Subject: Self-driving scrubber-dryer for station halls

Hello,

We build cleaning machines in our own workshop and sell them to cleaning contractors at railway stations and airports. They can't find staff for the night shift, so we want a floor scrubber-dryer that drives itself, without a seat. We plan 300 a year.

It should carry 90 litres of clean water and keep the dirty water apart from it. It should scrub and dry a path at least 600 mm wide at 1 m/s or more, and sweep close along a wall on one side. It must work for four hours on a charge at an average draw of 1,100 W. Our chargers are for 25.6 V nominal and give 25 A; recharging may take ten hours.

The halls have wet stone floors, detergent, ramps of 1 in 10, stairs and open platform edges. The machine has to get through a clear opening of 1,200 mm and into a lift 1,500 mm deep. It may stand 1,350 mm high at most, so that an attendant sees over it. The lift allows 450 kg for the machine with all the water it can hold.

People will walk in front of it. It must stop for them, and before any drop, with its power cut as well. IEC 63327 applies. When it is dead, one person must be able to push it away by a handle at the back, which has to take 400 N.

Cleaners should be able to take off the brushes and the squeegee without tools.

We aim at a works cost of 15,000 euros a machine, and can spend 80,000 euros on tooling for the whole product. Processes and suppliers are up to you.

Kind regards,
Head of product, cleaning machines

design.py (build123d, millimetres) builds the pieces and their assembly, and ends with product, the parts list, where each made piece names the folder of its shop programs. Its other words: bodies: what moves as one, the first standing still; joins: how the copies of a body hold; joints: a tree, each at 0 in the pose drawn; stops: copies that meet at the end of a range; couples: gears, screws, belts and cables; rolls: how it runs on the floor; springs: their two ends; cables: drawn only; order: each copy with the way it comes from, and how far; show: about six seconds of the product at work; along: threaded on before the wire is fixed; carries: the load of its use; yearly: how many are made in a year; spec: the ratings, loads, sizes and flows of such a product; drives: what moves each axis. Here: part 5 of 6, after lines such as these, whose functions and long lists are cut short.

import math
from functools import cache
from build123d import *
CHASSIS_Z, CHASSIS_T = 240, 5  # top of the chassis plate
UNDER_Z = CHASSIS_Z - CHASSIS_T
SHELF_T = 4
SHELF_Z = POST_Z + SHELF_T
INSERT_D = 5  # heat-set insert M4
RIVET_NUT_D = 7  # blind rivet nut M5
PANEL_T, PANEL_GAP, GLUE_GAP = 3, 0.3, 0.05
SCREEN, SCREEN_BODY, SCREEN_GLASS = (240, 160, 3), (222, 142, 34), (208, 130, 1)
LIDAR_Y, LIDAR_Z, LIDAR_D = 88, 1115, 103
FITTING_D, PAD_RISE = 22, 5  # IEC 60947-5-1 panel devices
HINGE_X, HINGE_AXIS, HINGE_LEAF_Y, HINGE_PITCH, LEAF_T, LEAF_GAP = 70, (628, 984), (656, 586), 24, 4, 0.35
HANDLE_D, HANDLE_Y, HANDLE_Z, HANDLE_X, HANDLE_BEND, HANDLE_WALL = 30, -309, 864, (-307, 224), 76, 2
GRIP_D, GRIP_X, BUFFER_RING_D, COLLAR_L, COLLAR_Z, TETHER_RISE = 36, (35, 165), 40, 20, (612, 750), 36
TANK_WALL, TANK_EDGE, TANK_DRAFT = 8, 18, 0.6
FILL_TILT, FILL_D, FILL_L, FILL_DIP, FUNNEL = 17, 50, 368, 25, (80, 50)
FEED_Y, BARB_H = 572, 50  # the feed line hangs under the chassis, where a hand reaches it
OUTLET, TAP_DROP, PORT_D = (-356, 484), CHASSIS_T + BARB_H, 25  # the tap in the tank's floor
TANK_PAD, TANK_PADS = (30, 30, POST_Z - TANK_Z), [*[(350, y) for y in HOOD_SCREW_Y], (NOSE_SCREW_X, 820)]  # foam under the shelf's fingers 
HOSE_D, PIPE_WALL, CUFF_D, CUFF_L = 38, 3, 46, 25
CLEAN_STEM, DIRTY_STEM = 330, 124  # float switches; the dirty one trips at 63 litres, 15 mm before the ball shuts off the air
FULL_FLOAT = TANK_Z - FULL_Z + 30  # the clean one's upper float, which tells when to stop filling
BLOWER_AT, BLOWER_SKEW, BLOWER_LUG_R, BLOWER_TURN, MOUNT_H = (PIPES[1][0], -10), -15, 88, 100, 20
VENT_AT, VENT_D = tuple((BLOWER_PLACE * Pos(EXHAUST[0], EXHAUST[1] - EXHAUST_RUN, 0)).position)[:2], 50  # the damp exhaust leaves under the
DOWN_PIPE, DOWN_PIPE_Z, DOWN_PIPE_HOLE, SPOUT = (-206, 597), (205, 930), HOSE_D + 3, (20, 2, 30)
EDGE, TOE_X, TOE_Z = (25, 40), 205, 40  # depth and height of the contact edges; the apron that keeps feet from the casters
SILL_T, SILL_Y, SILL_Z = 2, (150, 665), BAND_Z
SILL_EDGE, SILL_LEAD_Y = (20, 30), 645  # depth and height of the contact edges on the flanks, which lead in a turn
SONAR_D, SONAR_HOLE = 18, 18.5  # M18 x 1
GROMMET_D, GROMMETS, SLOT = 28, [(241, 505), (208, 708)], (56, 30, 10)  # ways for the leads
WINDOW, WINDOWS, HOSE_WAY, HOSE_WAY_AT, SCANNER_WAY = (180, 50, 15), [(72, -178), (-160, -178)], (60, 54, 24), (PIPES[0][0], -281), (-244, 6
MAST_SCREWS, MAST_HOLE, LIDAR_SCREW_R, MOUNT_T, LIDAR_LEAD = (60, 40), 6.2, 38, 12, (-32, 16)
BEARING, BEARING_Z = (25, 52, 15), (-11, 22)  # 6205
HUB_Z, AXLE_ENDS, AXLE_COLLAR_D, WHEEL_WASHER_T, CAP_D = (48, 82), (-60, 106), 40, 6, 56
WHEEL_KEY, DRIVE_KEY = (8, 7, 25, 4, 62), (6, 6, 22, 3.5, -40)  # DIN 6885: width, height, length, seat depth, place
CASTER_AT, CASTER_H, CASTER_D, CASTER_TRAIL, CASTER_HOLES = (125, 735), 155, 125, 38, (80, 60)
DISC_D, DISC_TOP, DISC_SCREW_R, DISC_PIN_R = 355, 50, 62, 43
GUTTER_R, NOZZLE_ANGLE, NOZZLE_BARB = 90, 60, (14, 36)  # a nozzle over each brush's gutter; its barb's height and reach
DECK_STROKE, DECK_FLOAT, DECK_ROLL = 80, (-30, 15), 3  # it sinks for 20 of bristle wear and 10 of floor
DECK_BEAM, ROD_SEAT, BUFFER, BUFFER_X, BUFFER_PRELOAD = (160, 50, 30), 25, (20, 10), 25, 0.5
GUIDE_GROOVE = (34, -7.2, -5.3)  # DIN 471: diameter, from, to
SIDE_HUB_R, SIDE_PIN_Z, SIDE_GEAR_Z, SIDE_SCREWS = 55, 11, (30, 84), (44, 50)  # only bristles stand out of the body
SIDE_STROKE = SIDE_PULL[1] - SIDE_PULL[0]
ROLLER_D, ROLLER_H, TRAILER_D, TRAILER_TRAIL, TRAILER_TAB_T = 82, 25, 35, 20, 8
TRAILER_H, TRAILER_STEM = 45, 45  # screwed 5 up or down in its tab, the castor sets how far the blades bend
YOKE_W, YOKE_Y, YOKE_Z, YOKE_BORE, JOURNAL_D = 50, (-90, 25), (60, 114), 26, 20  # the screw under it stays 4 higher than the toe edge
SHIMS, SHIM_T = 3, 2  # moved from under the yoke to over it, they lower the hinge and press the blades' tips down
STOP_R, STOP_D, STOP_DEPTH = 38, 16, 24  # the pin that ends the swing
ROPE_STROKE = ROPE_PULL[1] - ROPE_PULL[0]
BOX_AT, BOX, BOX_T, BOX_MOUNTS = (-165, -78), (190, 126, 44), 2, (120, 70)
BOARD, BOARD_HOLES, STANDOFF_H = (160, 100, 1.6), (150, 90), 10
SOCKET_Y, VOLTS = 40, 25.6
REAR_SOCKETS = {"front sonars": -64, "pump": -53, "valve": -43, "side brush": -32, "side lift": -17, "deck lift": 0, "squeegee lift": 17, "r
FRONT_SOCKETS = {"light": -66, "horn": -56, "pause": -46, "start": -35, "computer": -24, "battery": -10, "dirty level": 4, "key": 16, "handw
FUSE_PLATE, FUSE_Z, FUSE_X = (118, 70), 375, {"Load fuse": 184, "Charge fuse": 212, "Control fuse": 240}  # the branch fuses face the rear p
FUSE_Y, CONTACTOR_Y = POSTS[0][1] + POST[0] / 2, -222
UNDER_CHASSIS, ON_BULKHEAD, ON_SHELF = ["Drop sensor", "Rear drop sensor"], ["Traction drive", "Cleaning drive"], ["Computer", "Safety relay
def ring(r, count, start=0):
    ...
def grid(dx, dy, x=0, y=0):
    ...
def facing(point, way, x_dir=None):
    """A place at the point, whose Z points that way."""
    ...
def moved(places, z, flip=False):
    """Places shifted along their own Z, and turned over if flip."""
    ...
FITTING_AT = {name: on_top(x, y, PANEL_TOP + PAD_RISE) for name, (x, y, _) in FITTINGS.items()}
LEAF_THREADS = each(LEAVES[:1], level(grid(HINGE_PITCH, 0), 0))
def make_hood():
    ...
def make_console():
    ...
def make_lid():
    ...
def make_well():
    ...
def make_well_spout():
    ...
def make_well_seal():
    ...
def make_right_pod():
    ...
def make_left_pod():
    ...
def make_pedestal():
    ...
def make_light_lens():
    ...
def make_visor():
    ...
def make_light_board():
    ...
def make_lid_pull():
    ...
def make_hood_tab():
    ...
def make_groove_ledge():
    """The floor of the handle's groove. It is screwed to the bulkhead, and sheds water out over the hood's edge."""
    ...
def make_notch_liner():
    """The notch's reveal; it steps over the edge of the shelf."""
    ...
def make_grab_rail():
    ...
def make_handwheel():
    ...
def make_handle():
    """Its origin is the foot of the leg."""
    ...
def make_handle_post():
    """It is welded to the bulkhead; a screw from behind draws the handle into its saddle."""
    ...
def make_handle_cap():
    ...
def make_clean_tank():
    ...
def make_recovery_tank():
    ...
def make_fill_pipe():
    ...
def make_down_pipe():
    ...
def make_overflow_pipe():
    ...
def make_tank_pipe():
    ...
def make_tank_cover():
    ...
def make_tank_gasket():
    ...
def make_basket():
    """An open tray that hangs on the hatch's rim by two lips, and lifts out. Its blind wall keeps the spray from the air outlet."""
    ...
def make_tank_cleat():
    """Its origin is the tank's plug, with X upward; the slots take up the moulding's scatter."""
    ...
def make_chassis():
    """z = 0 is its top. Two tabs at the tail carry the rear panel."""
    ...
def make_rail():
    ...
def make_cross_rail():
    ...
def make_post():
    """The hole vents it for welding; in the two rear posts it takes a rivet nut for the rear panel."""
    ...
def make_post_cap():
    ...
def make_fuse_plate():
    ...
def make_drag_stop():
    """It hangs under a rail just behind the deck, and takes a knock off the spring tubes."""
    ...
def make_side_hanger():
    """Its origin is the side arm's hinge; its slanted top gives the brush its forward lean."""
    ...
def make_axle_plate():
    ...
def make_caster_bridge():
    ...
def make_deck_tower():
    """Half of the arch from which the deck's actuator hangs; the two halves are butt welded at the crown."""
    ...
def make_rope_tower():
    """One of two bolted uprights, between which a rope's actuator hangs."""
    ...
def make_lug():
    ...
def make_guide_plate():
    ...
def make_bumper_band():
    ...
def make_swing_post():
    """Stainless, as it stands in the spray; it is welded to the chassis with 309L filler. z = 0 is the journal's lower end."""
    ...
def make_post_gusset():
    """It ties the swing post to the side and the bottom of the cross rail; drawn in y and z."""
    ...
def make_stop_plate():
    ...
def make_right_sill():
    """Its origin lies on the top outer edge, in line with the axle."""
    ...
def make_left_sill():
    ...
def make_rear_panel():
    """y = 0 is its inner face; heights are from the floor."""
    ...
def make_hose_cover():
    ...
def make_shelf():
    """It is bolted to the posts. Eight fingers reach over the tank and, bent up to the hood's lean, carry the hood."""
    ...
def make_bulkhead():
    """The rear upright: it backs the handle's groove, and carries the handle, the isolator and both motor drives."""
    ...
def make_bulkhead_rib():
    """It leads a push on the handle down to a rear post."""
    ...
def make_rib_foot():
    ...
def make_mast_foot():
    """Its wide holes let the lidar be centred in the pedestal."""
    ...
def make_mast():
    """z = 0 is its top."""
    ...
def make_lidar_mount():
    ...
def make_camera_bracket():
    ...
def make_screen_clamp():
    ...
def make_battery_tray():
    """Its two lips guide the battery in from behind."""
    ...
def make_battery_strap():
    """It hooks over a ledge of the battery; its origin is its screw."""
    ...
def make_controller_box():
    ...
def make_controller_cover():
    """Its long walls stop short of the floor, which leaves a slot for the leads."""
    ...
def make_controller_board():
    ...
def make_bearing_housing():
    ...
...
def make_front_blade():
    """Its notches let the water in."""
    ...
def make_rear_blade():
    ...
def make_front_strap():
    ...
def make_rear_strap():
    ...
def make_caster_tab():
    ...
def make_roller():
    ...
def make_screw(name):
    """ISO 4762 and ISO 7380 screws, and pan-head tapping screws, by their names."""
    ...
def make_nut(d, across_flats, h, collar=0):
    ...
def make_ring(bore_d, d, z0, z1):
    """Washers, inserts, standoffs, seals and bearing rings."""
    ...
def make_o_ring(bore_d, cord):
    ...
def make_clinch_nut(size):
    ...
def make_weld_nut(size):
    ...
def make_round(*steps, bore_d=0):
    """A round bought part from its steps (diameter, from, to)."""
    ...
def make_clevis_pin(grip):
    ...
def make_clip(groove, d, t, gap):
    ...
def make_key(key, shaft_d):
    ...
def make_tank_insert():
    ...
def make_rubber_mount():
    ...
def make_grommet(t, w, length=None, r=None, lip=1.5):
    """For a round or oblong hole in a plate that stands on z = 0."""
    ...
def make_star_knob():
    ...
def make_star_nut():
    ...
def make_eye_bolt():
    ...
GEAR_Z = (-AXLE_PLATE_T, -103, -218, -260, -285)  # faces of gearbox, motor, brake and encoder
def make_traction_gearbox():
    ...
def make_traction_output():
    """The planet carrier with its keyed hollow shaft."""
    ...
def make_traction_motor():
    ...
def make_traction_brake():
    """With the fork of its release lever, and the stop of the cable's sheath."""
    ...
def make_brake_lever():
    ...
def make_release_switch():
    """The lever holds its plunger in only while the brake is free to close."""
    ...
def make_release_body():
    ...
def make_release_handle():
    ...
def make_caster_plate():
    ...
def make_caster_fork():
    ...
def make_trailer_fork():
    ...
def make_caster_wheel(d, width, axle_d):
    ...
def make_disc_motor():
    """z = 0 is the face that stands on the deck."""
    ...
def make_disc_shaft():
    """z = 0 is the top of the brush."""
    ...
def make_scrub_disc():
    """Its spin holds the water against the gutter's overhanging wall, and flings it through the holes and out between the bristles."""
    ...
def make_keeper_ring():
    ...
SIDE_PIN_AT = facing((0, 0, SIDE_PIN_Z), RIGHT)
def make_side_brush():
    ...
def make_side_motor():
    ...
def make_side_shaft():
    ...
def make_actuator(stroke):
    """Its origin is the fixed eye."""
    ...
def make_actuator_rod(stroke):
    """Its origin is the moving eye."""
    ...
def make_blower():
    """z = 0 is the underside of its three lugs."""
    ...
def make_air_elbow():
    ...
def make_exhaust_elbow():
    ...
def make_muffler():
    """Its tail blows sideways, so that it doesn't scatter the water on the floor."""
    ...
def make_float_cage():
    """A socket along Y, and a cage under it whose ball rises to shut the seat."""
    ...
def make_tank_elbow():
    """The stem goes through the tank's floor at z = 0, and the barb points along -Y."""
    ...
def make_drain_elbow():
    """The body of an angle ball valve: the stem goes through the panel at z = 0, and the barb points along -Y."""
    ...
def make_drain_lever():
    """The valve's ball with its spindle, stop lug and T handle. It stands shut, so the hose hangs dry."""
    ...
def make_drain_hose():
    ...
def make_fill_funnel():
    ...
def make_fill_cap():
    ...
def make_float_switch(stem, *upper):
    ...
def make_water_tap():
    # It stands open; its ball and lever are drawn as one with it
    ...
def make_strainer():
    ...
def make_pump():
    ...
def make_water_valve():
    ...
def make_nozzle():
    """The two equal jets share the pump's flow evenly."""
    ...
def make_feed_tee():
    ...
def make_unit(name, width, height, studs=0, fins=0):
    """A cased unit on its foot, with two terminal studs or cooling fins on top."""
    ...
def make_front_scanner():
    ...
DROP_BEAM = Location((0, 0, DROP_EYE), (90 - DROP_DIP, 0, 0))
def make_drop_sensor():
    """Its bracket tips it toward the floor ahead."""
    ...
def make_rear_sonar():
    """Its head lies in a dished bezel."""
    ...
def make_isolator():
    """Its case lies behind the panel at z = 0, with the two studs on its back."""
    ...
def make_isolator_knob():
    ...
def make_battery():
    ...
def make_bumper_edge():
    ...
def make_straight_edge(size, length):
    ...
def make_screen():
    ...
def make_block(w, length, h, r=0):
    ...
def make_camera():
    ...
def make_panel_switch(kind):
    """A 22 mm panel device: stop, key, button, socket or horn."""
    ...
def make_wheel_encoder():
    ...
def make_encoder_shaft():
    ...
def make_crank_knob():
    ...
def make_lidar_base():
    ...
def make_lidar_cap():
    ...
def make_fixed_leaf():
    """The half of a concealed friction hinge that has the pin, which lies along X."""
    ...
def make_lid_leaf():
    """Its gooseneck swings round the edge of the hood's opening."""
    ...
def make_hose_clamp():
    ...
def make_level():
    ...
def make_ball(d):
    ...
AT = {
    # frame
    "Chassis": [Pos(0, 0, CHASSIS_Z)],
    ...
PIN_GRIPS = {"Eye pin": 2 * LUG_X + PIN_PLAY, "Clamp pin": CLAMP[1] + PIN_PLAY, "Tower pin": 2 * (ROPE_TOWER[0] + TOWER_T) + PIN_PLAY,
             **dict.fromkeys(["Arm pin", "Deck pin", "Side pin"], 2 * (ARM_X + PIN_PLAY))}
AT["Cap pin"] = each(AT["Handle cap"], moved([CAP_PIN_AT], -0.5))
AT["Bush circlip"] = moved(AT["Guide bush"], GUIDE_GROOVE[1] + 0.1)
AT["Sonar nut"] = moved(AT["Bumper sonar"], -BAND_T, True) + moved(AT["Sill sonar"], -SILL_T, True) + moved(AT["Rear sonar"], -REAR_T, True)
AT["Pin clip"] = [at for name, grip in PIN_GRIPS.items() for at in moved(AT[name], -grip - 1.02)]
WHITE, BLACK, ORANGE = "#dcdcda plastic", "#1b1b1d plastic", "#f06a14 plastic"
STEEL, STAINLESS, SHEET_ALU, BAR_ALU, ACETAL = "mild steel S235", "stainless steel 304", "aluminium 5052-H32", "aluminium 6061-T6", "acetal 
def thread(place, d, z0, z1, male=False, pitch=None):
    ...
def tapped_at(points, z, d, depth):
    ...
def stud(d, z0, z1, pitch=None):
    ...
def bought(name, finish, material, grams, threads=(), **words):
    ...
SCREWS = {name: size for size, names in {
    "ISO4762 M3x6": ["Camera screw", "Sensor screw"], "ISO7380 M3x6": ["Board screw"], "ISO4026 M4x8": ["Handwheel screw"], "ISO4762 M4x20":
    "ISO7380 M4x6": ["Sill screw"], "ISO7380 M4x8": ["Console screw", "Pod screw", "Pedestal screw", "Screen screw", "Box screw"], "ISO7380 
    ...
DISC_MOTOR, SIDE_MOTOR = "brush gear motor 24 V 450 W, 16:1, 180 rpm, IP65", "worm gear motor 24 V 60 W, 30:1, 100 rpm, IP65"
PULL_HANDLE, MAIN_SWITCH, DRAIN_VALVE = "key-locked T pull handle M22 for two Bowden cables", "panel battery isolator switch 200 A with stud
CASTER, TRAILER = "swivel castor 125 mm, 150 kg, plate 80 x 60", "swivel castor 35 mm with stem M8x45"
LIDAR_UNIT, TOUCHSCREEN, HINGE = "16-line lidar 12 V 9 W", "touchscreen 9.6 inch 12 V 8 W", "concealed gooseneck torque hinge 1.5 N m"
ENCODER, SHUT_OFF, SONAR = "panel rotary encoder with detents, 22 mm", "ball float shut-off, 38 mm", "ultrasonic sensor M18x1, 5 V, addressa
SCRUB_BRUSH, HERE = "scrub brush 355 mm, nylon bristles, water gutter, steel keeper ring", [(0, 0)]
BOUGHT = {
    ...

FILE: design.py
    "Disc motor": bought(DISC_MOTOR, "#3a3d42 paint", "steel", 7000, tapped_at(ring(DISC_SCREW_R, 4, 45), 0, 8, 14)),
    "Disc shaft": bought(DISC_MOTOR, "stainless steel", STAINLESS, 400, tapped_at(HERE, HUB_SPAN[0] + 0.5, 8, 17.5)),
    **dict.fromkeys(["Hub washer", "Yoke washer"], bought("shaft end washer 8.4x32x3 A2", "stainless steel", STAINLESS, 18)),
    "Scrub disc": bought(SCRUB_BRUSH, "#2c2f36 plastic", "PP", 1600),
    "Keeper ring": bought(SCRUB_BRUSH, "zinc steel", STEEL, 100),
    "Side motor": bought(SIDE_MOTOR, "black paint", "aluminium", 1500, tapped_at(grid(*SIDE_SCREWS), SIDE_GEAR_Z[0], 6, 12)),
    "Side shaft": bought(SIDE_MOTOR, "stainless steel", STAINLESS, 150, [thread(SIDE_PIN_AT, 5, 6, -6)]),
    "Side brush": bought("side brush 330 mm, nylon bristles", BLACK, "PP", 550),
    "Nozzle": bought("bulkhead elbow M22 with 10 mm barb and 2.5 mm jet", BLACK, "PP", 20, stud(FITTING_D, 0, -24, 1.5)),
    "Feed tee": bought("panel-mounted tee M22 with three 10 mm barbs", BLACK, "PP", 20, stud(FITTING_D, 0, -14, 1.5)),
    **dict.fromkeys(["Nozzle nut", "Panel nut", "Socket nut", "Isolator nut"], bought("panel nut M22x1.5", BLACK, "PA6", 2, [thread(Location(), FITTING_D, 0, 5, pitch=1.5)])),
    "Stop pin": bought("half-length grooved pin ISO 8745 16x40", "zinc steel", "steel C45", 62),
    "Spring peg": bought("grooved pin with round head ISO 8746 8x45 A2", "stainless steel", STAINLESS, 21),
    "Spring post": bought("headed spring post M6, 8x18 A2", "stainless steel", STAINLESS, 13, stud(6, 0, -12)),
    **dict.fromkeys(["Eye bolt", "Side eye bolt"], bought("eye bolt M6x20 A2", "stainless steel", STAINLESS, 26, stud(6, 0, -20))),
    **dict.fromkeys(["Beam knob", "Trailer knob"], bought("star knob 54 mm with M8 insert", ORANGE, "PA6", 32, tapped_at(HERE, 0, 8, 20))),
    "Cover knob": bought("flat star nut 40 mm, M8 through", ORANGE, "PA6", 16, tapped_at(HERE, 0, 8, 15)),
    "Level": bought("bull's-eye spirit level 36 mm", "#8fae45 plastic", "acrylic", 16),
    "Roller screw": bought("shoulder screw ISO 7379 10x25 M8 A2", "stainless steel", STAINLESS, 29, stud(8, -ROLLER_H, -ROLLER_H - 13)),
    "Trailer stem": bought(TRAILER, "stainless steel", STAINLESS, 22, stud(8, 0, TRAILER_STEM)),
    "Trailer fork": bought(TRAILER, "black paint", STAINLESS, 30),
    "Trailer wheel": bought(TRAILER, BLACK, "PA6", 18),
    **{name: bought(f"two-channel safety contact edge 25x40x{length}, self-adhesive", "black rubber", "rubber EPDM", grams) for name, length, grams in (("Bumper edge", 1100, 700), ("Toe edge", 2 * TOE_X, 260))},
    "Sill edge": bought(f"two-channel safety contact edge 20x30x{SILL_Y[1] - SILL_Y[0]}, self-adhesive", "black rubber", "rubber EPDM", 200),
    "Battery": bought("LiFePO4 battery 25.6 V 180 Ah with BMS protection and thermistor", "#2a2b2e paint", "steel", 42000),
    "Main fuse": bought("fuse 125 A 32 V in holder", BLACK, "PA6", 160),
    "Control fuse": bought("blade fuse 10 A 32 V in holder", BLACK, "PA6", 20),
    "Load fuse": bought("blade fuse 15 A 32 V in holder", BLACK, "PA6", 20),
    "Charge fuse": bought("blade fuse 30 A 32 V in holder", BLACK, "PA6", 20),
    "Key relay": bought("off-delay power relay 24 V 20 A", BLACK, "PA6", 70),
    "Charge relay": bought("two-pole power relay 24 V 40 A with auxiliary contact", BLACK, "PA6", 90),
    "Converter": bought("DC-DC converter 24 V to 12 V 120 W, fused", "aluminium", "aluminium", 300),
    "Contactor": bought("contactor 24 V 150 A with precharge, mirror contact and stud covers", BLACK, "PA6", 420),
    "Isolator": bought(MAIN_SWITCH, BLACK, "PA6", 220, stud(FITTING_D, 0, 14, 1.5)),
    "Isolator knob": bought(MAIN_SWITCH, BLACK, "PA6", 30),  # it stands at ON, and is drawn fast
    "Strainer": bought("bowl strainer, 10 mm barbs", "#cfd8dc plastic", "PP", 140),
    "Pump": bought("diaphragm water pump 24 V 30 W", BLACK, "PP", 750),
    "Water valve": bought("solenoid water valve 24 V 6 W, normally shut", BLACK, "PA6", 160),
    "Front scanner": bought("safety laser scanner 24 V 5 W, PL d, two OSSD outputs", BLACK, "aluminium", 450),
    **dict.fromkeys(UNDER_CHASSIS, bought("laser distance sensor 24 V 1 W, 2 m, IP67, on tilting bracket", BLACK, "ABS", 50)),
    "Traction drive": bought("dual brushless motor driver 24 V 2 x 50 A with brake outputs, CAN", "aluminium", "aluminium", 1100),
    "Cleaning drive": bought("triple DC motor driver 24 V 3 x 40 A, CAN", "aluminium", "aluminium", 1100),
    "Computer": bought("fanless navigation computer 12 V 35 W, IP65", "#3a3d42 paint", "aluminium", 1200),
    "Safety relay": bought("programmable two-channel safety relay 24 V with speed monitor, CAN", "yellow plastic", "PA6", 320),
    "Inertial unit": bought("inertial sensor 5 V, USB", "#c8501e paint", "aluminium", 60),
    **dict.fromkeys(["Bumper sonar", "Sill sonar"], bought(SONAR, "#55575c plastic", "ABS", 14, stud(SONAR_D, 0, -18, 1))),
    "Rear sonar": bought(SONAR + ", with bezel", "#55575c plastic", "ABS", 18, stud(SONAR_D, 0, -18, 1)),
    "Sonar nut": bought("panel nut M18x1", BLACK, "PA6", 1, [thread(Location(), SONAR_D, 0, 4, pitch=1)]),
    "Depth camera": bought("stereo depth camera 90x25x25, USB", "#3a3d42 paint", "aluminium", 75, tapped_at(grid(45, 0), 0, 3, 6)),
    "Side radar": bought("short-range radar sensor 12 V 1 W, self-adhesive", BLACK, "ABS", 30),
    **dict.fromkeys(["Tank insert", "Recovery insert"], bought("spin-weld plug 20 mm with closed brass insert M8", BLACK, "HDPE", 11, tapped_at(HERE, 0, 8, -14))),
    "Water tap": bought("weld-in angle ball tap with 10 mm barb", "#2f6fb5 plastic", "HDPE", 60),
    "Drain bung": bought("beaded drain bung 25 mm", "black rubber", "rubber EPDM", 12),
    "Clean float switch": bought(f"two-level float switch M25x1.5 with gasket, {CLEAN_STEM} mm stem", "white plastic", "PP", 70, stud(PORT_D, 0, -10)),
    "Dirty float switch": bought(f"float switch M25x1.5 with gasket, {DIRTY_STEM} mm stem", "white plastic", "PP", 40, stud(PORT_D, 0, -10)),
    "Fill funnel": bought("weld-on filler neck, 80 to 50 mm", BLACK, "HDPE", 40),
    "Fill cap": bought("vented push-on cap 80 mm", "#2f6fb5 plastic", "TPE", 55),
    "Tank pad": bought("self-adhesive foam pad 30x30x10", "black rubber", "foam", 3),
    "Handle grip": bought("rubber grip 30x36x130", "black rubber", "rubber EPDM", 50),
    "Handle collar": bought("rubber buffer ring 30x40x20", "black rubber", "rubber EPDM", 12),
    "Rubber mount": bought("rubber mount 20x20, M6 at both ends", "black rubber", "rubber NR", 18, tapped_at(HERE, 0, 6, 9) + tapped_at(HERE, MOUNT_H, 6, -9)),
    **{name: bought(f"rubber grommet {size}", "black rubber", "rubber EPDM", grams) for name, size, grams in (
        ("Chassis grommet", "28 for 5 mm plate", 3), ("Slot grommet", "56x30", 4), ("Shelf grommet", "28 for 4 mm plate", 2), ("Window grommet", "180x50", 12), ("Hose grommet", "60x54", 5), ("Vent grommet", "50", 4),
        ("Neck grommet", "for an 80 mm neck", 8), ("Upper pipe grommet", "for 38 mm pipe in 4 mm plate", 4), ("Lower pipe grommet", "for 38 mm pipe in 5 mm plate", 4))},
    "Mast washer": bought("thick washer DIN 7349 6.4x17x3", "zinc steel", "steel", 5),
    "Blower": bought("bypass vacuum blower 24 V 500 W 18 kPa", "zinc steel", "aluminium", 2700),
    "Muffler": bought("foam-lined muffler with diffuser, 38 mm", "#3a3d42 plastic", "PP", 380),
    "Exhaust elbow": bought("short hose elbow 90 degrees, 38 mm bore", "black rubber", "rubber EPDM", 80),
    "Air elbow": bought("hose elbow 90 degrees, 38 mm bore", "black rubber", "rubber EPDM", 160),
    "Hose clamp": bought("worm-drive hose clip 32-50 A2", "stainless steel", STAINLESS, 18),
    "Hose cuff": bought("hose cuff, 38 mm", "black rubber", "rubber EPDM", 18),
    "Float cage": bought(SHUT_OFF, "white plastic", "PP", 110),
    "Float ball": bought(SHUT_OFF, ORANGE, "PP", 12, rattles=True),  # it lies loose in its cage until the water floats it onto the seat
    "Tank elbow": bought("weld-in hose elbow 38 mm", "#6c7178 plastic", "HDPE", 70),
    "Drain elbow": bought(DRAIN_VALVE, BLACK, "PP", 120, stud(40, 0, -12, 1.5)),
    "Drain lever": bought(DRAIN_VALVE, BLACK, "PP", 25),
    "Drain nut": bought("panel nut M40x1.5", BLACK, "PA6", 7, [thread(Location(), 40, 0, 7, pitch=1.5)]),
    "Drain hose": bought("stretch drain hose, 38 mm bore, draws out to 1 m", "black rubber", "rubber EPDM", 130),
    "Drain cap": bought("barbed drain hose plug 38 mm", "#3a3d42 plastic", "PP", 35),
    "Fixed leaf": bought(HINGE, "stainless steel", STAINLESS, 55, [thread(at, 4, 0, -LEAF_T) for at in LEAF_THREADS]),
    "Lid leaf": bought(HINGE, "stainless steel", STAINLESS, 90),
    "Screen": bought(TOUCHSCREEN, BLACK, "aluminium", 900, tapped_at(grid(75, 75), -SCREEN_BODY[2], 4, 8)),
    "Screen glass": bought(TOUCHSCREEN, "#f4f7ff plastic", "glass", 70),
    "Stop button": bought("emergency stop switch 22 mm, two NC contacts", "#a01824 plastic", "PA6", 50, stud(FITTING_D, 0, -14, 1.5)),
    "Charging socket": bought("charging socket 22 mm, 32 V 30 A, two poles and pilot contact, with cap, IP67", BLACK, "PA6", 40, stud(FITTING_D, 0, -14, 1.5)),
    "Horn": bought("panel buzzer 22 mm, 24 V 20 mA, 85 dB, IP65", BLACK, "PA6", 25, stud(FITTING_D, 0, -14, 1.5)),
    "Key switch": bought("key switch 22 mm, two contacts", BLACK, "PA6", 50, stud(FITTING_D, 0, -14, 1.5)),
    "Push button": bought("push button switch 22 mm, two contacts", "stainless steel", STAINLESS, 40, stud(FITTING_D, 0, -14, 1.5)),
    "Wheel encoder": bought(ENCODER, "#a4a6ac paint", "aluminium", 50, stud(FITTING_D, 0, -14, 1.5)),
    "Encoder shaft": bought(ENCODER, "stainless steel", STAINLESS, 30),
    "Crank knob": bought("mushroom knob 38 mm with knurled stem", "chrome", "ABS", 25),
    "Lidar base": bought(LIDAR_UNIT, "#c9ccd6 paint", "aluminium", 350, tapped_at(ring(LIDAR_SCREW_R, 3, 90), 0, 4, 9)),
    "Lidar window": bought(LIDAR_UNIT, "#0c3550 plastic", "PC", 380),
    "Lidar cap": bought(LIDAR_UNIT, "#c9ccd6 paint", "aluminium", 100),
}

if __name__ == "__main__":
    assembly = Compound(children=[
        *[at * make_chassis() for at in AT["Chassis"]],  # Chassis
        *[at * make_rail() for at in AT["Rail"]],  # Rail
        *[at * make_cross_rail() for at in AT["Cross rail"]],  # Cross rail
        *[at * make_axle_plate() for at in AT["Axle plate"]],  # Axle plate
        *[at * make_caster_bridge() for at in AT["Caster bridge"]],  # Caster bridge
        *[at * make_weld_nut(8) for at in AT["Caster weld nut"]],  # Caster weld nut
        *[at * make_swing_post() for at in AT["Swing post"]],  # Swing post
        *[at * make_post_gusset() for at in AT["Post gusset"]],  # Post gusset
        *[at * make_stop_plate() for at in AT["Stop plate"]],  # Stop plate
        *[at * make_drag_stop() for at in AT["Drag stop"]],  # Drag stop
        *[at * make_side_hanger() for at in AT["Side hanger"]],  # Side hanger
        *[at * make_deck_tower() for at in AT["Deck tower"]],  # Deck tower
        *[at * make_guide_plate() for at in AT["Guide plate"]],  # Guide plate
        *[at * make_rope_tower() for at in AT["Rope tower"]],  # Rope tower
        *[at * make_screw(SCREWS["Tower screw"]) for at in AT["Tower screw"]],  # Tower screw
        *[at * make_clevis_pin(PIN_GRIPS["Tower pin"]) for at in AT["Tower pin"]],  # Tower pin
        *[at * make_lug() for at in AT["Lug"]],  # Lug
        *[at * make_post() for at in AT["Post"]],  # Post
        *[at * make_post_cap() for at in AT["Post cap"]],  # Post cap
        *[at * make_fuse_plate() for at in AT["Fuse plate"]],  # Fuse plate
        *[at * make_ring(5, RIVET_NUT_D + 0.08, -14, 0) for at in AT["Rivet nut"]],  # Rivet nut
        *[at * make_bumper_band() for at in AT["Bumper band"]],  # Bumper band
        *[at * make_bumper_edge() for at in AT["Bumper edge"]],  # Bumper edge
        *[at * make_straight_edge(EDGE, 2 * TOE_X) for at in AT["Toe edge"]],  # Toe edge
        *[at * make_right_sill() for at in AT["Right sill"]],  # Right sill
        *[at * make_left_sill() for at in AT["Left sill"]],  # Left sill
        *[at * make_straight_edge(SILL_EDGE, SILL_Y[1] - SILL_Y[0]) for at in AT["Sill edge"]],  # Sill edge
        *[at * make_screw(SCREWS["Sill screw"]) for at in AT["Sill screw"]],  # Sill screw
        *[at * make_grommet(CHASSIS_T, GROMMET_D) for at in AT["Chassis grommet"]],  # Chassis grommet
        *[at * make_grommet(CHASSIS_T, *SLOT) for at in AT["Slot grommet"]],  # Slot grommet
        *[at * make_traction_gearbox() for at in AT["Traction gearbox"]],  # Traction gearbox
        *[at * make_traction_output() for at in AT["Traction output"]],  # Traction output
        *[at * make_traction_motor() for at in AT["Traction motor"]],  # Traction motor
        *[at * make_traction_brake() for at in AT["Traction brake"]],  # Traction brake
        *[at * make_round((58, GEAR_Z[4], GEAR_Z[3])) for at in AT["Traction encoder"]],  # Traction encoder
        *[at * make_bearing_housing() for at in AT["Bearing housing"]],  # Bearing housing
        *[at * make_axle() for at in AT["Axle"]],  # Axle
        *[at * make_wheel_hub() for at in AT["Wheel hub"]],  # Wheel hub
        *[at * make_tyre() for at in AT["Tyre"]],  # Tyre
        *[at * make_ring(33.7, BEARING[1], 0, BEARING[2]) for at in AT["Bearing outer ring"]],  # Bearing outer ring
        *[at * make_ring(BEARING[0], 33.6, 0, BEARING[2]) for at in AT["Bearing inner ring"]],  # Bearing inner ring
        *[at * make_ring(AXLE_COLLAR_D, BEARING[1] + 0.08, 0, 7) for at in AT["Axle seal"]],  # Axle seal
        *[at * make_clip(23.9, 30, 1.2, 4) for at in AT["Axle circlip"]],  # Axle circlip
        *[at * make_key(DRIVE_KEY, 20) for at in AT["Drive key"]],  # Drive key
        *[at * make_key(WHEEL_KEY, 25) for at in AT["Wheel key"]],  # Wheel key
        *[at * make_screw(SCREWS["Housing screw"]) for at in AT["Housing screw"]],  # Housing screw
        *[at * make_ring(17, 45, 0, WHEEL_WASHER_T) for at in AT["Wheel washer"]],  # Wheel washer
        *[at * make_nut(16, 24, 10.5, 5.5) for at in AT["Wheel nut"]],  # Wheel nut
        *[at * make_hub_cap() for at in AT["Hub cap"]],  # Hub cap
        *[at * make_o_ring(52, 2) for at in AT["Cap ring"]],  # Cap ring
        *[at * make_brake_lever() for at in AT["Brake lever"]],  # Brake lever
        *[at * make_release_switch() for at in AT["Release switch"]],  # Release switch
        *[at * make_release_body() for at in AT["Release body"]],  # Release body
        *[at * make_release_handle() for at in AT["Release handle"]],  # Release handle
        *[at * make_caster_plate() for at in AT["Caster plate"]],  # Caster plate
        *[at * make_caster_fork() for at in AT["Caster fork"]],  # Caster fork
        *[at * make_caster_wheel(CASTER_D, 40, 14) for at in AT["Caster wheel"]],  # Caster wheel
        *[at * make_screw(SCREWS["Caster screw"]) for at in AT["Caster screw"]],  # Caster screw
        *[at * make_guide_bush() for at in AT["Guide bush"]],  # Guide bush
        *[at * make_actuator(DECK_STROKE) for at in AT["Deck actuator"]],  # Deck actuator
        *[at * make_actuator_rod(DECK_STROKE) for at in AT["Deck actuator rod"]],  # Deck actuator rod
        *[at * make_clamp_plate() for at in AT["Clamp plate"]],  # Clamp plate
        *[at * make_screw(SCREWS["Clamp screw"]) for at in AT["Clamp screw"]],  # Clamp screw
        *[at * make_screw(SCREWS["Locating screw"]) for at in AT["Locating screw"]],  # Locating screw
        *[at * make_clevis_pin(PIN_GRIPS["Clamp pin"]) for at in AT["Clamp pin"]],  # Clamp pin
        *[at * make_clevis_pin(PIN_GRIPS["Eye pin"]) for at in AT["Eye pin"]],  # Eye pin
        *[at * make_spring_tube() for at in AT["Spring tube"]],  # Spring tube
        *[at * make_tube_foot() for at in AT["Tube foot"]],  # Tube foot
        *[at * make_tube_plug() for at in AT["Tube plug"]],  # Tube plug
        *[at * make_round((5.04, -16, 16)) for at in AT["Plug pin"]],  # Plug pin
        *[at * make_spring_rod() for at in AT["Spring rod"]],  # Spring rod
        *[at * make_deck_spring() for at in AT["Deck spring"]],  # Deck spring
        *[at * make_deck_beam() for at in AT["Deck beam"]],  # Deck beam
        *[at * make_round((5.04, -20, 20)) for at in AT["Rod pin"]],  # Rod pin
        *[at * make_clevis_pin(PIN_GRIPS["Deck pin"]) for at in AT["Deck pin"]],  # Deck pin
        *[at * make_deck() for at in AT["Deck"]],  # Deck
        *[at * make_deck_bracket() for at in AT["Deck bracket"]],  # Deck bracket
        *[at * make_screw(SCREWS["Bracket screw"]) for at in AT["Bracket screw"]],  # Bracket screw
        *[at * make_clinch_nut(6) for at in AT["Bracket nut"]],  # Bracket nut
        *[at * make_arm_bush() for at in AT["Deck bush"]],  # Deck bush
        *[at * make_round((BUFFER[0], 0, BUFFER[1]), (6, -12, 0)) for at in AT["Deck buffer"]],  # Deck buffer
        *[at * make_disc_motor() for at in AT["Disc motor"]],  # Disc motor
        *[at * make_screw(SCREWS["Disc motor screw"]) for at in AT["Disc motor screw"]],  # Disc motor screw
        *[at * make_disc_shaft() for at in AT["Disc shaft"]],  # Disc shaft
        *[at * make_brush_hub() for at in AT["Brush hub"]],  # Brush hub
        *[at * make_scrub_disc() for at in AT["Scrub disc"]],  # Scrub disc
        *[at * make_keeper_ring() for at in AT["Keeper ring"]],  # Keeper ring
        *[at * make_key(DRIVE_KEY, 20) for at in AT["Disc key"]],  # Disc key
        *[at * make_ring(8.4, 32, 0, 3) for at in AT["Hub washer"]],  # Hub washer
        *[at * make_screw(SCREWS["Hub screw"]) for at in AT["Hub screw"]],  # Hub screw
        *[at * make_round((8, 0, 10), (8.08, 10, 20)) for at in AT["Drive pin"]],  # Drive pin
        *[at * make_round((12, 0, 3)) for at in AT["Magnet"]],  # Magnet
        *[at * make_side_blade() for at in AT["Side blade"]],  # Side blade
        *[at * make_side_strap() for at in AT["Side strap"]],  # Side strap
        *[at * make_splash_skirt() for at in AT["Splash skirt"]],  # Splash skirt
        *[at * make_skirt_strap() for at in AT["Skirt strap"]],  # Skirt strap
        *[at * make_screw(SCREWS["Skirt screw"]) for at in AT["Skirt screw"]],  # Skirt screw
        *[at * make_clinch_nut(5) for at in AT["Skirt nut"]],  # Skirt nut
        *[at * make_nozzle() for at in AT["Nozzle"]],  # Nozzle
        *[at * make_feed_tee() for at in AT["Feed tee"]],  # Feed tee
        *[at * make_nut(FITTING_D, 27, 5) for at in AT["Nozzle nut"]],  # Nozzle nut
        *[at * make_side_arm() for at in AT["Side arm"]],  # Side arm
        *[at * make_arm_bush() for at in AT["Side bush"]],  # Side bush
        *[at * make_clevis_pin(PIN_GRIPS["Side pin"]) for at in AT["Side pin"]],  # Side pin
        *[at * make_eye_bolt() for at in AT["Side eye bolt"]],  # Side eye bolt
        *[at * make_nut(6, 10, 5.2, 1.8) for at in AT["Side nut"]],  # Side nut
        *[at * make_actuator(SIDE_STROKE) for at in AT["Side actuator"]],  # Side actuator
        *[at * make_actuator_rod(SIDE_STROKE) for at in AT["Side actuator rod"]],  # Side actuator rod
        *[at * make_side_motor() for at in AT["Side motor"]],  # Side motor
        *[at * make_side_shaft() for at in AT["Side shaft"]],  # Side shaft
        *[at * make_side_brush() for at in AT["Side brush"]],  # Side brush
        *[at * make_screw(SCREWS["Side motor screw"]) for at in AT["Side motor screw"]],  # Side motor screw
        *[at * make_round((20, 0, 4), (5, -30, 0)) for at in AT["Side brush pin"]],  # Side brush pin
        *[at * make_yoke() for at in AT["Yoke"]],  # Yoke
        *[at * make_yoke_bush() for at in AT["Yoke bush"]],  # Yoke bush
        *[at * make_ring(JOURNAL_D + 0.2, 28, 0, SHIM_T) for at in AT["Yoke shim"]],  # Yoke shim
        *[at * make_roll_barrel() for at in AT["Roll barrel"]],  # Roll barrel
        *[at * make_ring(8.4, 32, 0, 3) for at in AT["Yoke washer"]],  # Yoke washer
        *[at * make_screw(SCREWS["Yoke screw"]) for at in AT["Yoke screw"]],  # Yoke screw
        *[at * make_round((STOP_D + 0.08, -STOP_DEPTH, -4), (STOP_D, -4, 40 - STOP_DEPTH)) for at in AT["Stop pin"]],  # Stop pin
        *[at * make_round((14, 7.5, 11.5), (8.08, -37.5, 7.5)) for at in AT["Spring peg"]],  # Spring peg
        *[at * make_squeegee_arm() for at in AT["Squeegee arm"]],  # Squeegee arm
        *[at * make_arm_doubler() for at in AT["Arm doubler"]],  # Arm doubler
        *[at * make_arm_bush() for at in AT["Arm bush"]],  # Arm bush
        *[at * make_clevis_pin(PIN_GRIPS["Arm pin"]) for at in AT["Arm pin"]],  # Arm pin
        *[at * make_arm_spring() for at in AT["Arm spring"]],  # Arm spring
        *[at * make_round((13, 18, 21), (8, 0, 18), (6, -12, 0)) for at in AT["Spring post"]],  # Spring post
        *[at * make_eye_bolt() for at in AT["Eye bolt"]],  # Eye bolt
        *[at * make_nut(6, 10, 5.2, 1.8) for at in AT["Arm nut"]],  # Arm nut
        *[at * make_actuator(ROPE_STROKE) for at in AT["Squeegee actuator"]],  # Squeegee actuator
        *[at * make_actuator_rod(ROPE_STROKE) for at in AT["Squeegee actuator rod"]],  # Squeegee actuator rod
        *[at * make_squeegee_plate() for at in AT["Squeegee plate"]],  # Squeegee plate
        *[at * make_front_wall() for at in AT["Front wall"]],  # Front wall
        *[at * make_rear_wall() for at in AT["Rear wall"]],  # Rear wall
        *[at * make_front_blade() for at in AT["Front blade"]],  # Front blade
        *[at * make_rear_blade() for at in AT["Rear blade"]],  # Rear blade
        *[at * make_front_strap() for at in AT["Front strap"]],  # Front strap
        *[at * make_rear_strap() for at in AT["Rear strap"]],  # Rear strap
        *[at * make_squeegee_end() for at in AT["Squeegee end"]],  # Squeegee end
        *[at * make_suction_port() for at in AT["Suction port"]],  # Suction port
        *[at * make_screw(SCREWS["Front blade screw"]) for at in AT["Front blade screw"]],  # Front blade screw
        *[at * make_screw(SCREWS["Rear blade screw"]) for at in AT["Rear blade screw"]],  # Rear blade screw
        *[at * make_weld_nut(5) for at in AT["Blade weld nut"]],  # Blade weld nut
        *[at * make_round((8, 0, 20)) for at in AT["Beam stud"]],  # Beam stud
        *[at * make_star_knob() for at in AT["Beam knob"]],  # Beam knob
        *[at * make_level() for at in AT["Level"]],  # Level
        *[at * make_roller() for at in AT["Roller"]],  # Roller
        *[at * make_round((16, 0, 7), (10, -ROLLER_H, 0), (8, -ROLLER_H - 13, -ROLLER_H)) for at in AT["Roller screw"]],  # Roller screw
        *[at * make_weld_nut(8) for at in AT["Roller weld nut"]],  # Roller weld nut
        *[at * make_caster_tab() for at in AT["Caster tab"]],  # Caster tab
        *[at * make_round((8, 0, TRAILER_STEM), (18, -3, 0), (6, -5.1, -3), (12, -7, -5.1)) for at in AT["Trailer stem"]],  # Trailer stem
        *[at * make_trailer_fork() for at in AT["Trailer fork"]],  # Trailer fork
        *[at * make_caster_wheel(TRAILER_D, 16, 6) for at in AT["Trailer wheel"]],  # Trailer wheel
        *[at * make_nut(8, 13, 6.8) for at in AT["Trailer nut"]],  # Trailer nut
        *[at * make_star_knob() for at in AT["Trailer knob"]],  # Trailer knob
        *[at * make_battery_tray() for at in AT["Battery tray"]],  # Battery tray
        *[at * make_battery() for at in AT["Battery"]],  # Battery
        *[at * make_battery_strap() for at in AT["Battery strap"]],  # Battery strap
        *[at * make_screw(SCREWS["Battery screw"]) for at in AT["Battery screw"]],  # Battery screw
        *[at * make_unit("Main fuse", 40, 34, studs=15) for at in AT["Main fuse"]],  # Main fuse
        *[at * make_unit("Control fuse", 20, 20) for at in AT["Control fuse"]],  # Control fuse
        *[at * make_unit("Charge fuse", 20, 20) for at in AT["Charge fuse"]],  # Charge fuse
        *[at * make_unit("Load fuse", 20, 20) for at in AT["Load fuse"]],  # Load fuse
        *[at * make_unit("Key relay", 40, 40) for at in AT["Key relay"]],  # Key relay
        *[at * make_unit("Charge relay", 34, 40) for at in AT["Charge relay"]],  # Charge relay
        *[at * make_unit("Converter", 74, 36, fins=5) for at in AT["Converter"]],  # Converter
        *[at * make_unit("Contactor", 56, 62, studs=15) for at in AT["Contactor"]],  # Contactor
        *[at * make_isolator() for at in AT["Isolator"]],  # Isolator
        *[at * make_nut(FITTING_D, 27, 5) for at in AT["Isolator nut"]],  # Isolator nut
        *[at * make_isolator_knob() for at in AT["Isolator knob"]],  # Isolator knob
        *[at * make_strainer() for at in AT["Strainer"]],  # Strainer
        *[at * make_pump() for at in AT["Pump"]],  # Pump
        *[at * make_water_valve() for at in AT["Water valve"]],  # Water valve
        *[at * make_front_scanner() for at in AT["Front scanner"]],  # Front scanner
        *[at * make_drop_sensor() for at in AT["Drop sensor"]],  # Drop sensor
        *[at * make_drop_sensor() for at in AT["Rear drop sensor"]],  # Rear drop sensor
        *[at * make_unit("Traction drive", 110, 44, fins=12) for at in AT["Traction drive"]],  # Traction drive
        *[at * make_unit("Cleaning drive", 110, 44, fins=12) for at in AT["Cleaning drive"]],  # Cleaning drive
        *[at * make_unit("Computer", 110, 56, fins=10) for at in AT["Computer"]],  # Computer
        *[at * make_unit("Safety relay", 45, 80) for at in AT["Safety relay"]],  # Safety relay
        *[at * make_unit("Inertial unit", 40, 22) for at in AT["Inertial unit"]],  # Inertial unit
        *[at * make_screw(SCREWS["Bay screw"]) for at in AT["Bay screw"]],  # Bay screw
        *[at * make_screw(SCREWS["Fuse screw"]) for at in AT["Fuse screw"]],  # Fuse screw
        *[at * make_screw(SCREWS["Sensor screw"]) for at in AT["Sensor screw"]],  # Sensor screw
        *[at * make_round((23, 0, 2), (SONAR_D, -18, 0)) for at in AT["Bumper sonar"]],  # Bumper sonar
        *[at * make_round((23, 0, 2), (SONAR_D, -18, 0)) for at in AT["Sill sonar"]],  # Sill sonar
        *[at * make_panel_switch("socket") for at in AT["Charging socket"]],  # Charging socket
        *[at * make_panel_switch("horn") for at in AT["Horn"]],  # Horn
        *[at * make_nut(FITTING_D, 27, 5) for at in AT["Socket nut"]],  # Socket nut
        *[at * make_clean_tank() for at in AT["Clean tank"]],  # Clean tank
        *[at * make_tank_insert() for at in AT["Tank insert"]],  # Tank insert
        *[at * make_screw(SCREWS["Tank screw"]) for at in AT["Tank screw"]],  # Tank screw
        *[at * make_water_tap() for at in AT["Water tap"]],  # Water tap
        *[at * make_round((34, 0, 4), (PORT_D + 0.8, -12, 0), (PORT_D + 3, -12, -TANK_WALL - 0.5)) for at in AT["Drain bung"]],  # Drain bung
        *[at * make_float_switch(CLEAN_STEM, FULL_FLOAT) for at in AT["Clean float switch"]],  # Clean float switch
        *[at * make_fill_pipe() for at in AT["Fill pipe"]],  # Fill pipe
        *[at * make_fill_funnel() for at in AT["Fill funnel"]],  # Fill funnel
        *[at * make_overflow_pipe() for at in AT["Overflow pipe"]],  # Overflow pipe
        *[at * make_fill_cap() for at in AT["Fill cap"]],  # Fill cap
        *[at * make_shelf() for at in AT["Shelf"]],  # Shelf
        *[at * make_screw(SCREWS["Shelf screw"]) for at in AT["Shelf screw"]],  # Shelf screw
        *[at * make_screw(SCREWS["Rib screw"]) for at in AT["Rib screw"]],  # Rib screw
        *[at * make_clinch_nut(5) for at in AT["Shelf nut M5"]],  # Shelf nut M5
        *[at * make_clinch_nut(6) for at in AT["Shelf nut M6"]],  # Shelf nut M6
        *[at * make_grommet(SHELF_T, *WINDOW) for at in AT["Window grommet"]],  # Window grommet
        *[at * make_grommet(SHELF_T, *HOSE_WAY) for at in AT["Hose grommet"]],  # Hose grommet
        *[at * make_grommet(SHELF_T, GROMMET_D) for at in AT["Shelf grommet"]],  # Shelf grommet
        *[at * make_block(*TANK_PAD) for at in AT["Tank pad"]],  # Tank pad
        *[at * make_bulkhead() for at in AT["Bulkhead"]],  # Bulkhead
        *[at * make_rib_foot() for at in AT["Rib foot"]],  # Rib foot
        *[at * make_bulkhead_rib() for at in AT["Bulkhead rib"]],  # Bulkhead rib
        *[at * make_clinch_nut(5) for at in AT["Bulkhead nut"]],  # Bulkhead nut
        *[at * make_grommet(CHASSIS_T, VENT_D) for at in AT["Vent grommet"]],  # Vent grommet
        *[at * make_ring(6.4, 17, 0, 3) for at in AT["Mast washer"]],  # Mast washer
        *[at * make_screw(SCREWS["Mast foot screw"]) for at in AT["Mast foot screw"]],  # Mast foot screw
        *[at * make_screw(SCREWS["Bulkhead screw"]) for at in AT["Bulkhead screw"]],  # Bulkhead screw
        *[at * make_screw(SCREWS["Unit screw"]) for at in AT["Unit screw"]],  # Unit screw
        *[at * make_mast_foot() for at in AT["Mast foot"]],  # Mast foot
        *[at * make_mast() for at in AT["Mast"]],  # Mast
        *[at * make_camera_bracket() for at in AT["Camera bracket"]],  # Camera bracket
        *[at * make_camera() for at in AT["Depth camera"]],  # Depth camera
        *[at * make_screw(SCREWS["Camera screw"]) for at in AT["Camera screw"]],  # Camera screw
        *[at * make_rubber_mount() for at in AT["Rubber mount"]],  # Rubber mount
        *[at * make_screw(SCREWS["Lower mount screw"]) for at in AT["Lower mount screw"]],  # Lower mount screw
        *[at * make_screw(SCREWS["Upper mount screw"]) for at in AT["Upper mount screw"]],  # Upper mount screw
        *[at * make_controller_box() for at in AT["Controller box"]],  # Controller box
        *[at * make_controller_cover() for at in AT["Controller cover"]],  # Controller cover
        *[at * make_clinch_nut(4) for at in AT["Box nut"]],  # Box nut
        *[at * make_screw(SCREWS["Box screw"]) for at in AT["Box screw"]],  # Box screw
        *[at * make_ring(3, 4.2, 0, STANDOFF_H) for at in AT["Standoff"]],  # Standoff
        *[at * make_controller_board() for at in AT["Controller board"]],  # Controller board
        *[at * make_screw(SCREWS["Board screw"]) for at in AT["Board screw"]],  # Board screw
        *[at * make_blower() for at in AT["Blower"]],  # Blower
        *[at * make_exhaust_elbow() for at in AT["Exhaust elbow"]],  # Exhaust elbow
        *[at * make_muffler() for at in AT["Muffler"]],  # Muffler
        *[at * make_air_elbow() for at in AT["Air elbow"]],  # Air elbow
        *[at * make_hose_clamp() for at in AT["Hose clamp"]],  # Hose clamp
        *[at * make_ring(HOSE_D - 1.2, CUFF_D, -CUFF_L, 0) for at in AT["Hose cuff"]],  # Hose cuff
        *[at * make_recovery_tank() for at in AT["Recovery tank"]],  # Recovery tank
        *[at * make_tank_insert() for at in AT["Recovery insert"]],  # Recovery insert
        *[at * make_tank_cleat() for at in AT["Tank cleat"]],  # Tank cleat
        *[at * make_screw(SCREWS["Recovery screw"]) for at in AT["Recovery screw"]],  # Recovery screw
        *[at * make_screw(SCREWS["Cleat screw"]) for at in AT["Cleat screw"]],  # Cleat screw
        *[at * make_tank_pipe() for at in AT["Tank pipe"]],  # Tank pipe
        *[at * make_basket() for at in AT["Debris basket"]],  # Debris basket
        *[at * make_float_cage() for at in AT["Float cage"]],  # Float cage
        *[at * make_ball(50) for at in AT["Float ball"]],  # Float ball
        *[at * make_tank_elbow() for at in AT["Tank elbow"]],  # Tank elbow
        *[at * make_float_switch(DIRTY_STEM) for at in AT["Dirty float switch"]],  # Dirty float switch
        *[at * make_tank_gasket() for at in AT["Tank gasket"]],  # Tank gasket
        *[at * make_tank_cover() for at in AT["Tank cover"]],  # Tank cover
        *[at * make_round((8, -40, 0)) for at in AT["Cover stud"]],  # Cover stud
        *[at * make_star_nut() for at in AT["Cover knob"]],  # Cover knob
        *[at * make_rear_panel() for at in AT["Rear panel"]],  # Rear panel
        *[at * make_screw(SCREWS["Rear screw"]) for at in AT["Rear screw"]],  # Rear screw
        *[at * make_screw(SCREWS["Post screw"]) for at in AT["Post screw"]],  # Post screw
        *[at * make_rear_sonar() for at in AT["Rear sonar"]],  # Rear sonar
        *[at * make_hose_cover() for at in AT["Hose cover"]],  # Hose cover
        *[at * make_screw(SCREWS["Hose cover screw"]) for at in AT["Hose cover screw"]],  # Hose cover screw
        *[at * make_clinch_nut(5) for at in AT["Hose cover nut"]],  # Hose cover nut
        *[at * make_drain_elbow() for at in AT["Drain elbow"]],  # Drain elbow
        *[at * make_drain_lever() for at in AT["Drain lever"]],  # Drain lever
        *[at * make_nut(40, 48, 7) for at in AT["Drain nut"]],  # Drain nut
        *[at * make_drain_hose() for at in AT["Drain hose"]],  # Drain hose
        *[at * make_round((HOSE_D + 1, -20, 0), (HOSE_D + 2.4, -17, -14), (HOSE_D + 2.4, -9, -6), (48, 0, 22)) for at in AT["Drain cap"]],  # Drain cap
        *[at * make_hood() for at in AT["Hood"]],  # Hood
        *[at * make_ring(4, INSERT_D, -4, 0) for at in AT["Hood insert"]],  # Hood insert
        *[at * make_well() for at in AT["Well"]],  # Well
        *[at * make_well_spout() for at in AT["Well spout"]],  # Well spout
        *[at * make_well_seal() for at in AT["Well seal"]],  # Well seal
        *[at * make_grommet(PANEL_T, FUNNEL[0] + 3, lip=1.8) for at in AT["Neck grommet"]],  # Neck grommet
        *[at * make_down_pipe() for at in AT["Down pipe"]],  # Down pipe
        *[at * make_grommet(SHELF_T, DOWN_PIPE_HOLE, lip=1.8) for at in AT["Upper pipe grommet"]],  # Upper pipe grommet
        *[at * make_grommet(CHASSIS_T, DOWN_PIPE_HOLE, lip=1.8) for at in AT["Lower pipe grommet"]],  # Lower pipe grommet
        *[at * make_visor() for at in AT["Visor"]],  # Visor
        *[at * make_groove_ledge() for at in AT["Groove ledge"]],  # Groove ledge
        *[at * make_screw(SCREWS["Ledge screw"]) for at in AT["Ledge screw"]],  # Ledge screw
        *[at * make_notch_liner() for at in AT["Notch liner"]],  # Notch liner
        *[at * make_hood_tab() for at in AT["Hood tab"]],  # Hood tab
        *[at * make_screw(SCREWS["Tab screw"]) for at in AT["Tab screw"]],  # Tab screw
        *[at * make_screw(SCREWS["Flank screw"]) for at in AT["Flank screw"]],  # Flank screw
        *[at * make_screw(SCREWS["Nose screw"]) for at in AT["Nose screw"]],  # Nose screw
        *[at * make_right_pod() for at in AT["Right pod"]],  # Right pod
        *[at * make_left_pod() for at in AT["Left pod"]],  # Left pod
        *[at * make_screw(SCREWS["Pod screw"]) for at in AT["Pod screw"]],  # Pod screw
        *[at * make_block(44, 30, 14, 6) for at in AT["Side radar"]],  # Side radar
        *[at * make_grab_rail() for at in AT["Grab rail"]],  # Grab rail
        *[at * make_screw(SCREWS["Rail screw"]) for at in AT["Rail screw"]],  # Rail screw
        *[at * make_handle() for at in AT["Handle"]],  # Handle
        *[at * make_handle_post() for at in AT["Handle post"]],  # Handle post
        *[at * make_screw(SCREWS["Handle screw"]) for at in AT["Handle screw"]],  # Handle screw
        *[at * make_ring(HANDLE_D - 0.6, GRIP_D, 0, GRIP_X[1] - GRIP_X[0]) for at in AT["Handle grip"]],  # Handle grip
        *[at * make_ring(HANDLE_D - 0.6, BUFFER_RING_D, 0, COLLAR_L) for at in AT["Handle collar"]],  # Handle collar
        *[at * make_handle_cap() for at in AT["Handle cap"]],  # Handle cap
        *[at * make_lid() for at in AT["Lid"]],  # Lid
        *[at * make_lid_pull() for at in AT["Lid pull"]],  # Lid pull
        *[at * make_fixed_leaf() for at in AT["Fixed leaf"]],  # Fixed leaf
        *[at * make_lid_leaf() for at in AT["Lid leaf"]],  # Lid leaf
        *[at * make_screw(SCREWS["Hinge screw"]) for at in AT["Hinge screw"]],  # Hinge screw
        *[at * make_console() for at in AT["Console"]],  # Console
        *[at * make_screw(SCREWS["Console screw"]) for at in AT["Console screw"]],  # Console screw
        *[at * make_ring(4, INSERT_D, -4, 0) for at in AT["Console insert"]],  # Console insert
        *[at * make_screen() for at in AT["Screen"]],  # Screen
        *[at * make_block(*SCREEN_GLASS) for at in AT["Screen glass"]],  # Screen glass
        *[at * make_screen_clamp() for at in AT["Screen clamp"]],  # Screen clamp
        *[at * make_screw(SCREWS["Screen screw"]) for at in AT["Screen screw"]],  # Screen screw
        *[at * make_light_lens() for at in AT["Light lens"]],  # Light lens
        *[at * make_light_board() for at in AT["Light board"]],  # Light board
        *[at * make_screw(SCREWS["Light screw"]) for at in AT["Light screw"]],  # Light screw
        *[at * make_panel_switch("stop") for at in AT["Stop button"]],  # Stop button
        *[at * make_panel_switch("key") for at in AT["Key switch"]],  # Key switch
        *[at * make_panel_switch("button") for at in AT["Push button"]],  # Push button
        *[at * make_wheel_encoder() for at in AT["Wheel encoder"]],  # Wheel encoder
        *[at * make_encoder_shaft() for at in AT["Encoder shaft"]],  # Encoder shaft
        *[at * make_handwheel() for at in AT["Handwheel"]],  # Handwheel
        *[at * make_round((4, -8, 0)) for at in AT["Handwheel screw"]],  # Handwheel screw
        *[at * make_ring(4, INSERT_D, -4, 0) for at in AT["Handwheel insert"]],  # Handwheel insert
        *[at * make_crank_knob() for at in AT["Crank knob"]],  # Crank knob
        *[at * make_nut(FITTING_D, 27, 5) for at in AT["Panel nut"]],  # Panel nut
        *[at * make_lidar_mount() for at in AT["Lidar mount"]],  # Lidar mount
        *[at * make_screw(SCREWS["Mast screw"]) for at in AT["Mast screw"]],  # Mast screw
        *[at * make_nut(6, 10, 5.2, 1.8) for at in AT["Mast nut"]],  # Mast nut
        *[at * make_lidar_base() for at in AT["Lidar base"]],  # Lidar base
        *[at * make_round((LIDAR_D - 3, 18, 56)) for at in AT["Lidar window"]],  # Lidar window
        *[at * make_lidar_cap() for at in AT["Lidar cap"]],  # Lidar cap
        *[at * make_screw(SCREWS["Lidar screw"]) for at in AT["Lidar screw"]],  # Lidar screw
        *[at * make_pedestal() for at in AT["Pedestal"]],  # Pedestal
        *[at * make_screw(SCREWS["Pedestal screw"]) for at in AT["Pedestal screw"]],  # Pedestal screw
        *[at * make_round((5.04, -12, 0)) for at in AT["Cap pin"]],  # Cap pin
        *[at * make_clip(GUIDE_GROOVE[0], 42, 1.75, 5) for at in AT["Bush circlip"]],  # Bush circlip

        *[at * make_nut(SONAR_D, 24, 4) for at in AT["Sonar nut"]],  # Sonar nut
        *[at * make_clip(8, 16, 1, 6.5) for at in AT["Pin clip"]],  # Pin clip
    ])


# ================================================================ hoses and cables
def laid(body, corners, radius):
    """A run through its corners, rounded to the radius, as points with their headings."""
    corners = [Vector(c) for c in corners]
    ways = [(b - a).normalized() for a, b in zip(corners, corners[1:])]
    points = [(corners[0], ways[0])]
    for corner, a, b in zip(corners[1:], ways, ways[1:]):
        back = radius * math.tan(math.radians(a.get_angle(b)) / 2)
        points += [(corner - a * back, a), (corner + b * back, b)]
    return [[body, list(p), list(way)] for p, way in [*points, (corners[-1], ways[-1])]]


def cable(d, *corners, colour="black", start="frame", to=None):
    """A cable laid on one body; it spans freely to the run (body, corners) that "to" gives."""
    runs = [(start, corners), *([(to[0], to[1:])] if to else [])]
    return {"d": d, "finish": f"{colour} rubber", "through": [point for body, run in runs for point in laid(body, run, 3.3 * d)]}


def leaving(place, z, length):
    """Two corners that lead out of a unit along its Z."""
    return [at.position for at in moved([place], z) + moved([place], z + length)]


PLUG_Z, TRUNK_Z, RISER_Y = SHELF_Z + MOUNT_H + STANDOFF_H + BOARD[2] + 2.5, 592, -162


def rear_plug(name, z=TRUNK_Z, pin=0):
    """From a plug at the controller's rear edge, or from one of its pins, down through the shelf."""
    x = BOX_AT[0] + REAR_SOCKETS[name] + 3.5 * pin
    return [(x, BOX_AT[1] - SOCKET_Y, PLUG_Z), (x, RISER_Y, PLUG_Z), (x, RISER_Y, z)]


def front_plug(name, z):
    """From a plug at the controller's front edge upward."""
    x, y = BOX_AT[0] + FRONT_SOCKETS[name], BOX_AT[1] + SOCKET_Y
    return [(x, y, PLUG_Z), (x, y + 35, PLUG_Z), (x, y + 35, z)]


def terminal(x, y, z):
    """From the underside of a motor drive down through the shelf."""
    return [(x, -215, 710), (x, -215, 688), (x, y, 632), (x, y, z)]


def traction_lead(d, x, way, z, target):
    """From the traction drive through the chassis, to the top of a motor, brake or encoder."""
    return cable(d, *terminal(x, -172, 590), (*way, 520), (*way, z), (target[0], target[1] - 55, z), (*target[:2], z), target)


def safety_terminal(x, y, z):
    """From the top of the safety relay upward."""
    return [(x, y, SHELF_Z + 80), (x, y, z)]


def safety_lead(d, x, row, *corners):
    """From one of the safety relay's two rear rows of terminals down through the shelf, and on."""
    y, z = RISER_Y - 12 * row, 712 + 10 * row
    return cable(d, *safety_terminal(x, 12 * row - 126, z), (x, y, z), (x, y, 586), *corners, colour="yellow")


def round_window(x):
    """A safety lead's way forward under the shelf, round the service window."""
    return [(x, 190 - x, 586), (x + 184, 290 - x, 586), (x + 184, 620 + x, 586)]


def jumper(d, a, b, z, colour):
    """A lead that arches over, at a height, from one upright terminal to another."""
    return cable(d, a, (*a[:2], z), (*b[:2], z), b, colour=colour)


def fuse_feed(d, name, *corners):
    """From a contactor's stud to the lower end of a branch fuse."""
    return cable(d, *[(x, y, 309) for x, y in (*corners, (FUSE_X[name], FUSE_Y - 14))], (FUSE_X[name], FUSE_Y - 14, FUSE_Z - 13), colour=RED)


def fused_lead(d, name, y, z, *corners):
    """From the upper end of a branch fuse up to where it crosses the bay, and on."""
    x = FUSE_X[name]
    return cable(d, (x, FUSE_Y - 14, FUSE_Z + 13), (x, FUSE_Y - 14, 422), (x, y, 422), (x, y, z), *corners)


def to_drop_sensor(place):
    """Two corners that lead into the back of a drop sensor."""
    return leaving(place * DROP_BEAM, -36, 16)


def rope(rod_eye, actuator, eye_bolt, arm):
    return {**cable(3, *leaving(rod_eye, -10, -8), start=actuator, to=(arm, *leaving(eye_bolt, 37, -8))), "finish": "stainless steel"}


def deck_barb(seat, way):
    """Two corners that lead out of a barb on the deck."""
    return leaving(DECK_PLACE * seat * facing((0, 0, NOZZLE_BARB[0]), way), NOZZLE_BARB[1], 8)


def feed_line(*xs):
    return [(x, FEED_Y, UNDER_Z - BARB_H) for x in xs]


def from_console(fitting, x=0):
    """Two corners that lead out of a panel device, so far off its axis."""
    return leaving(FITTING_AT[fitting] * Pos(x, 0, 0), -42, -24 - x)
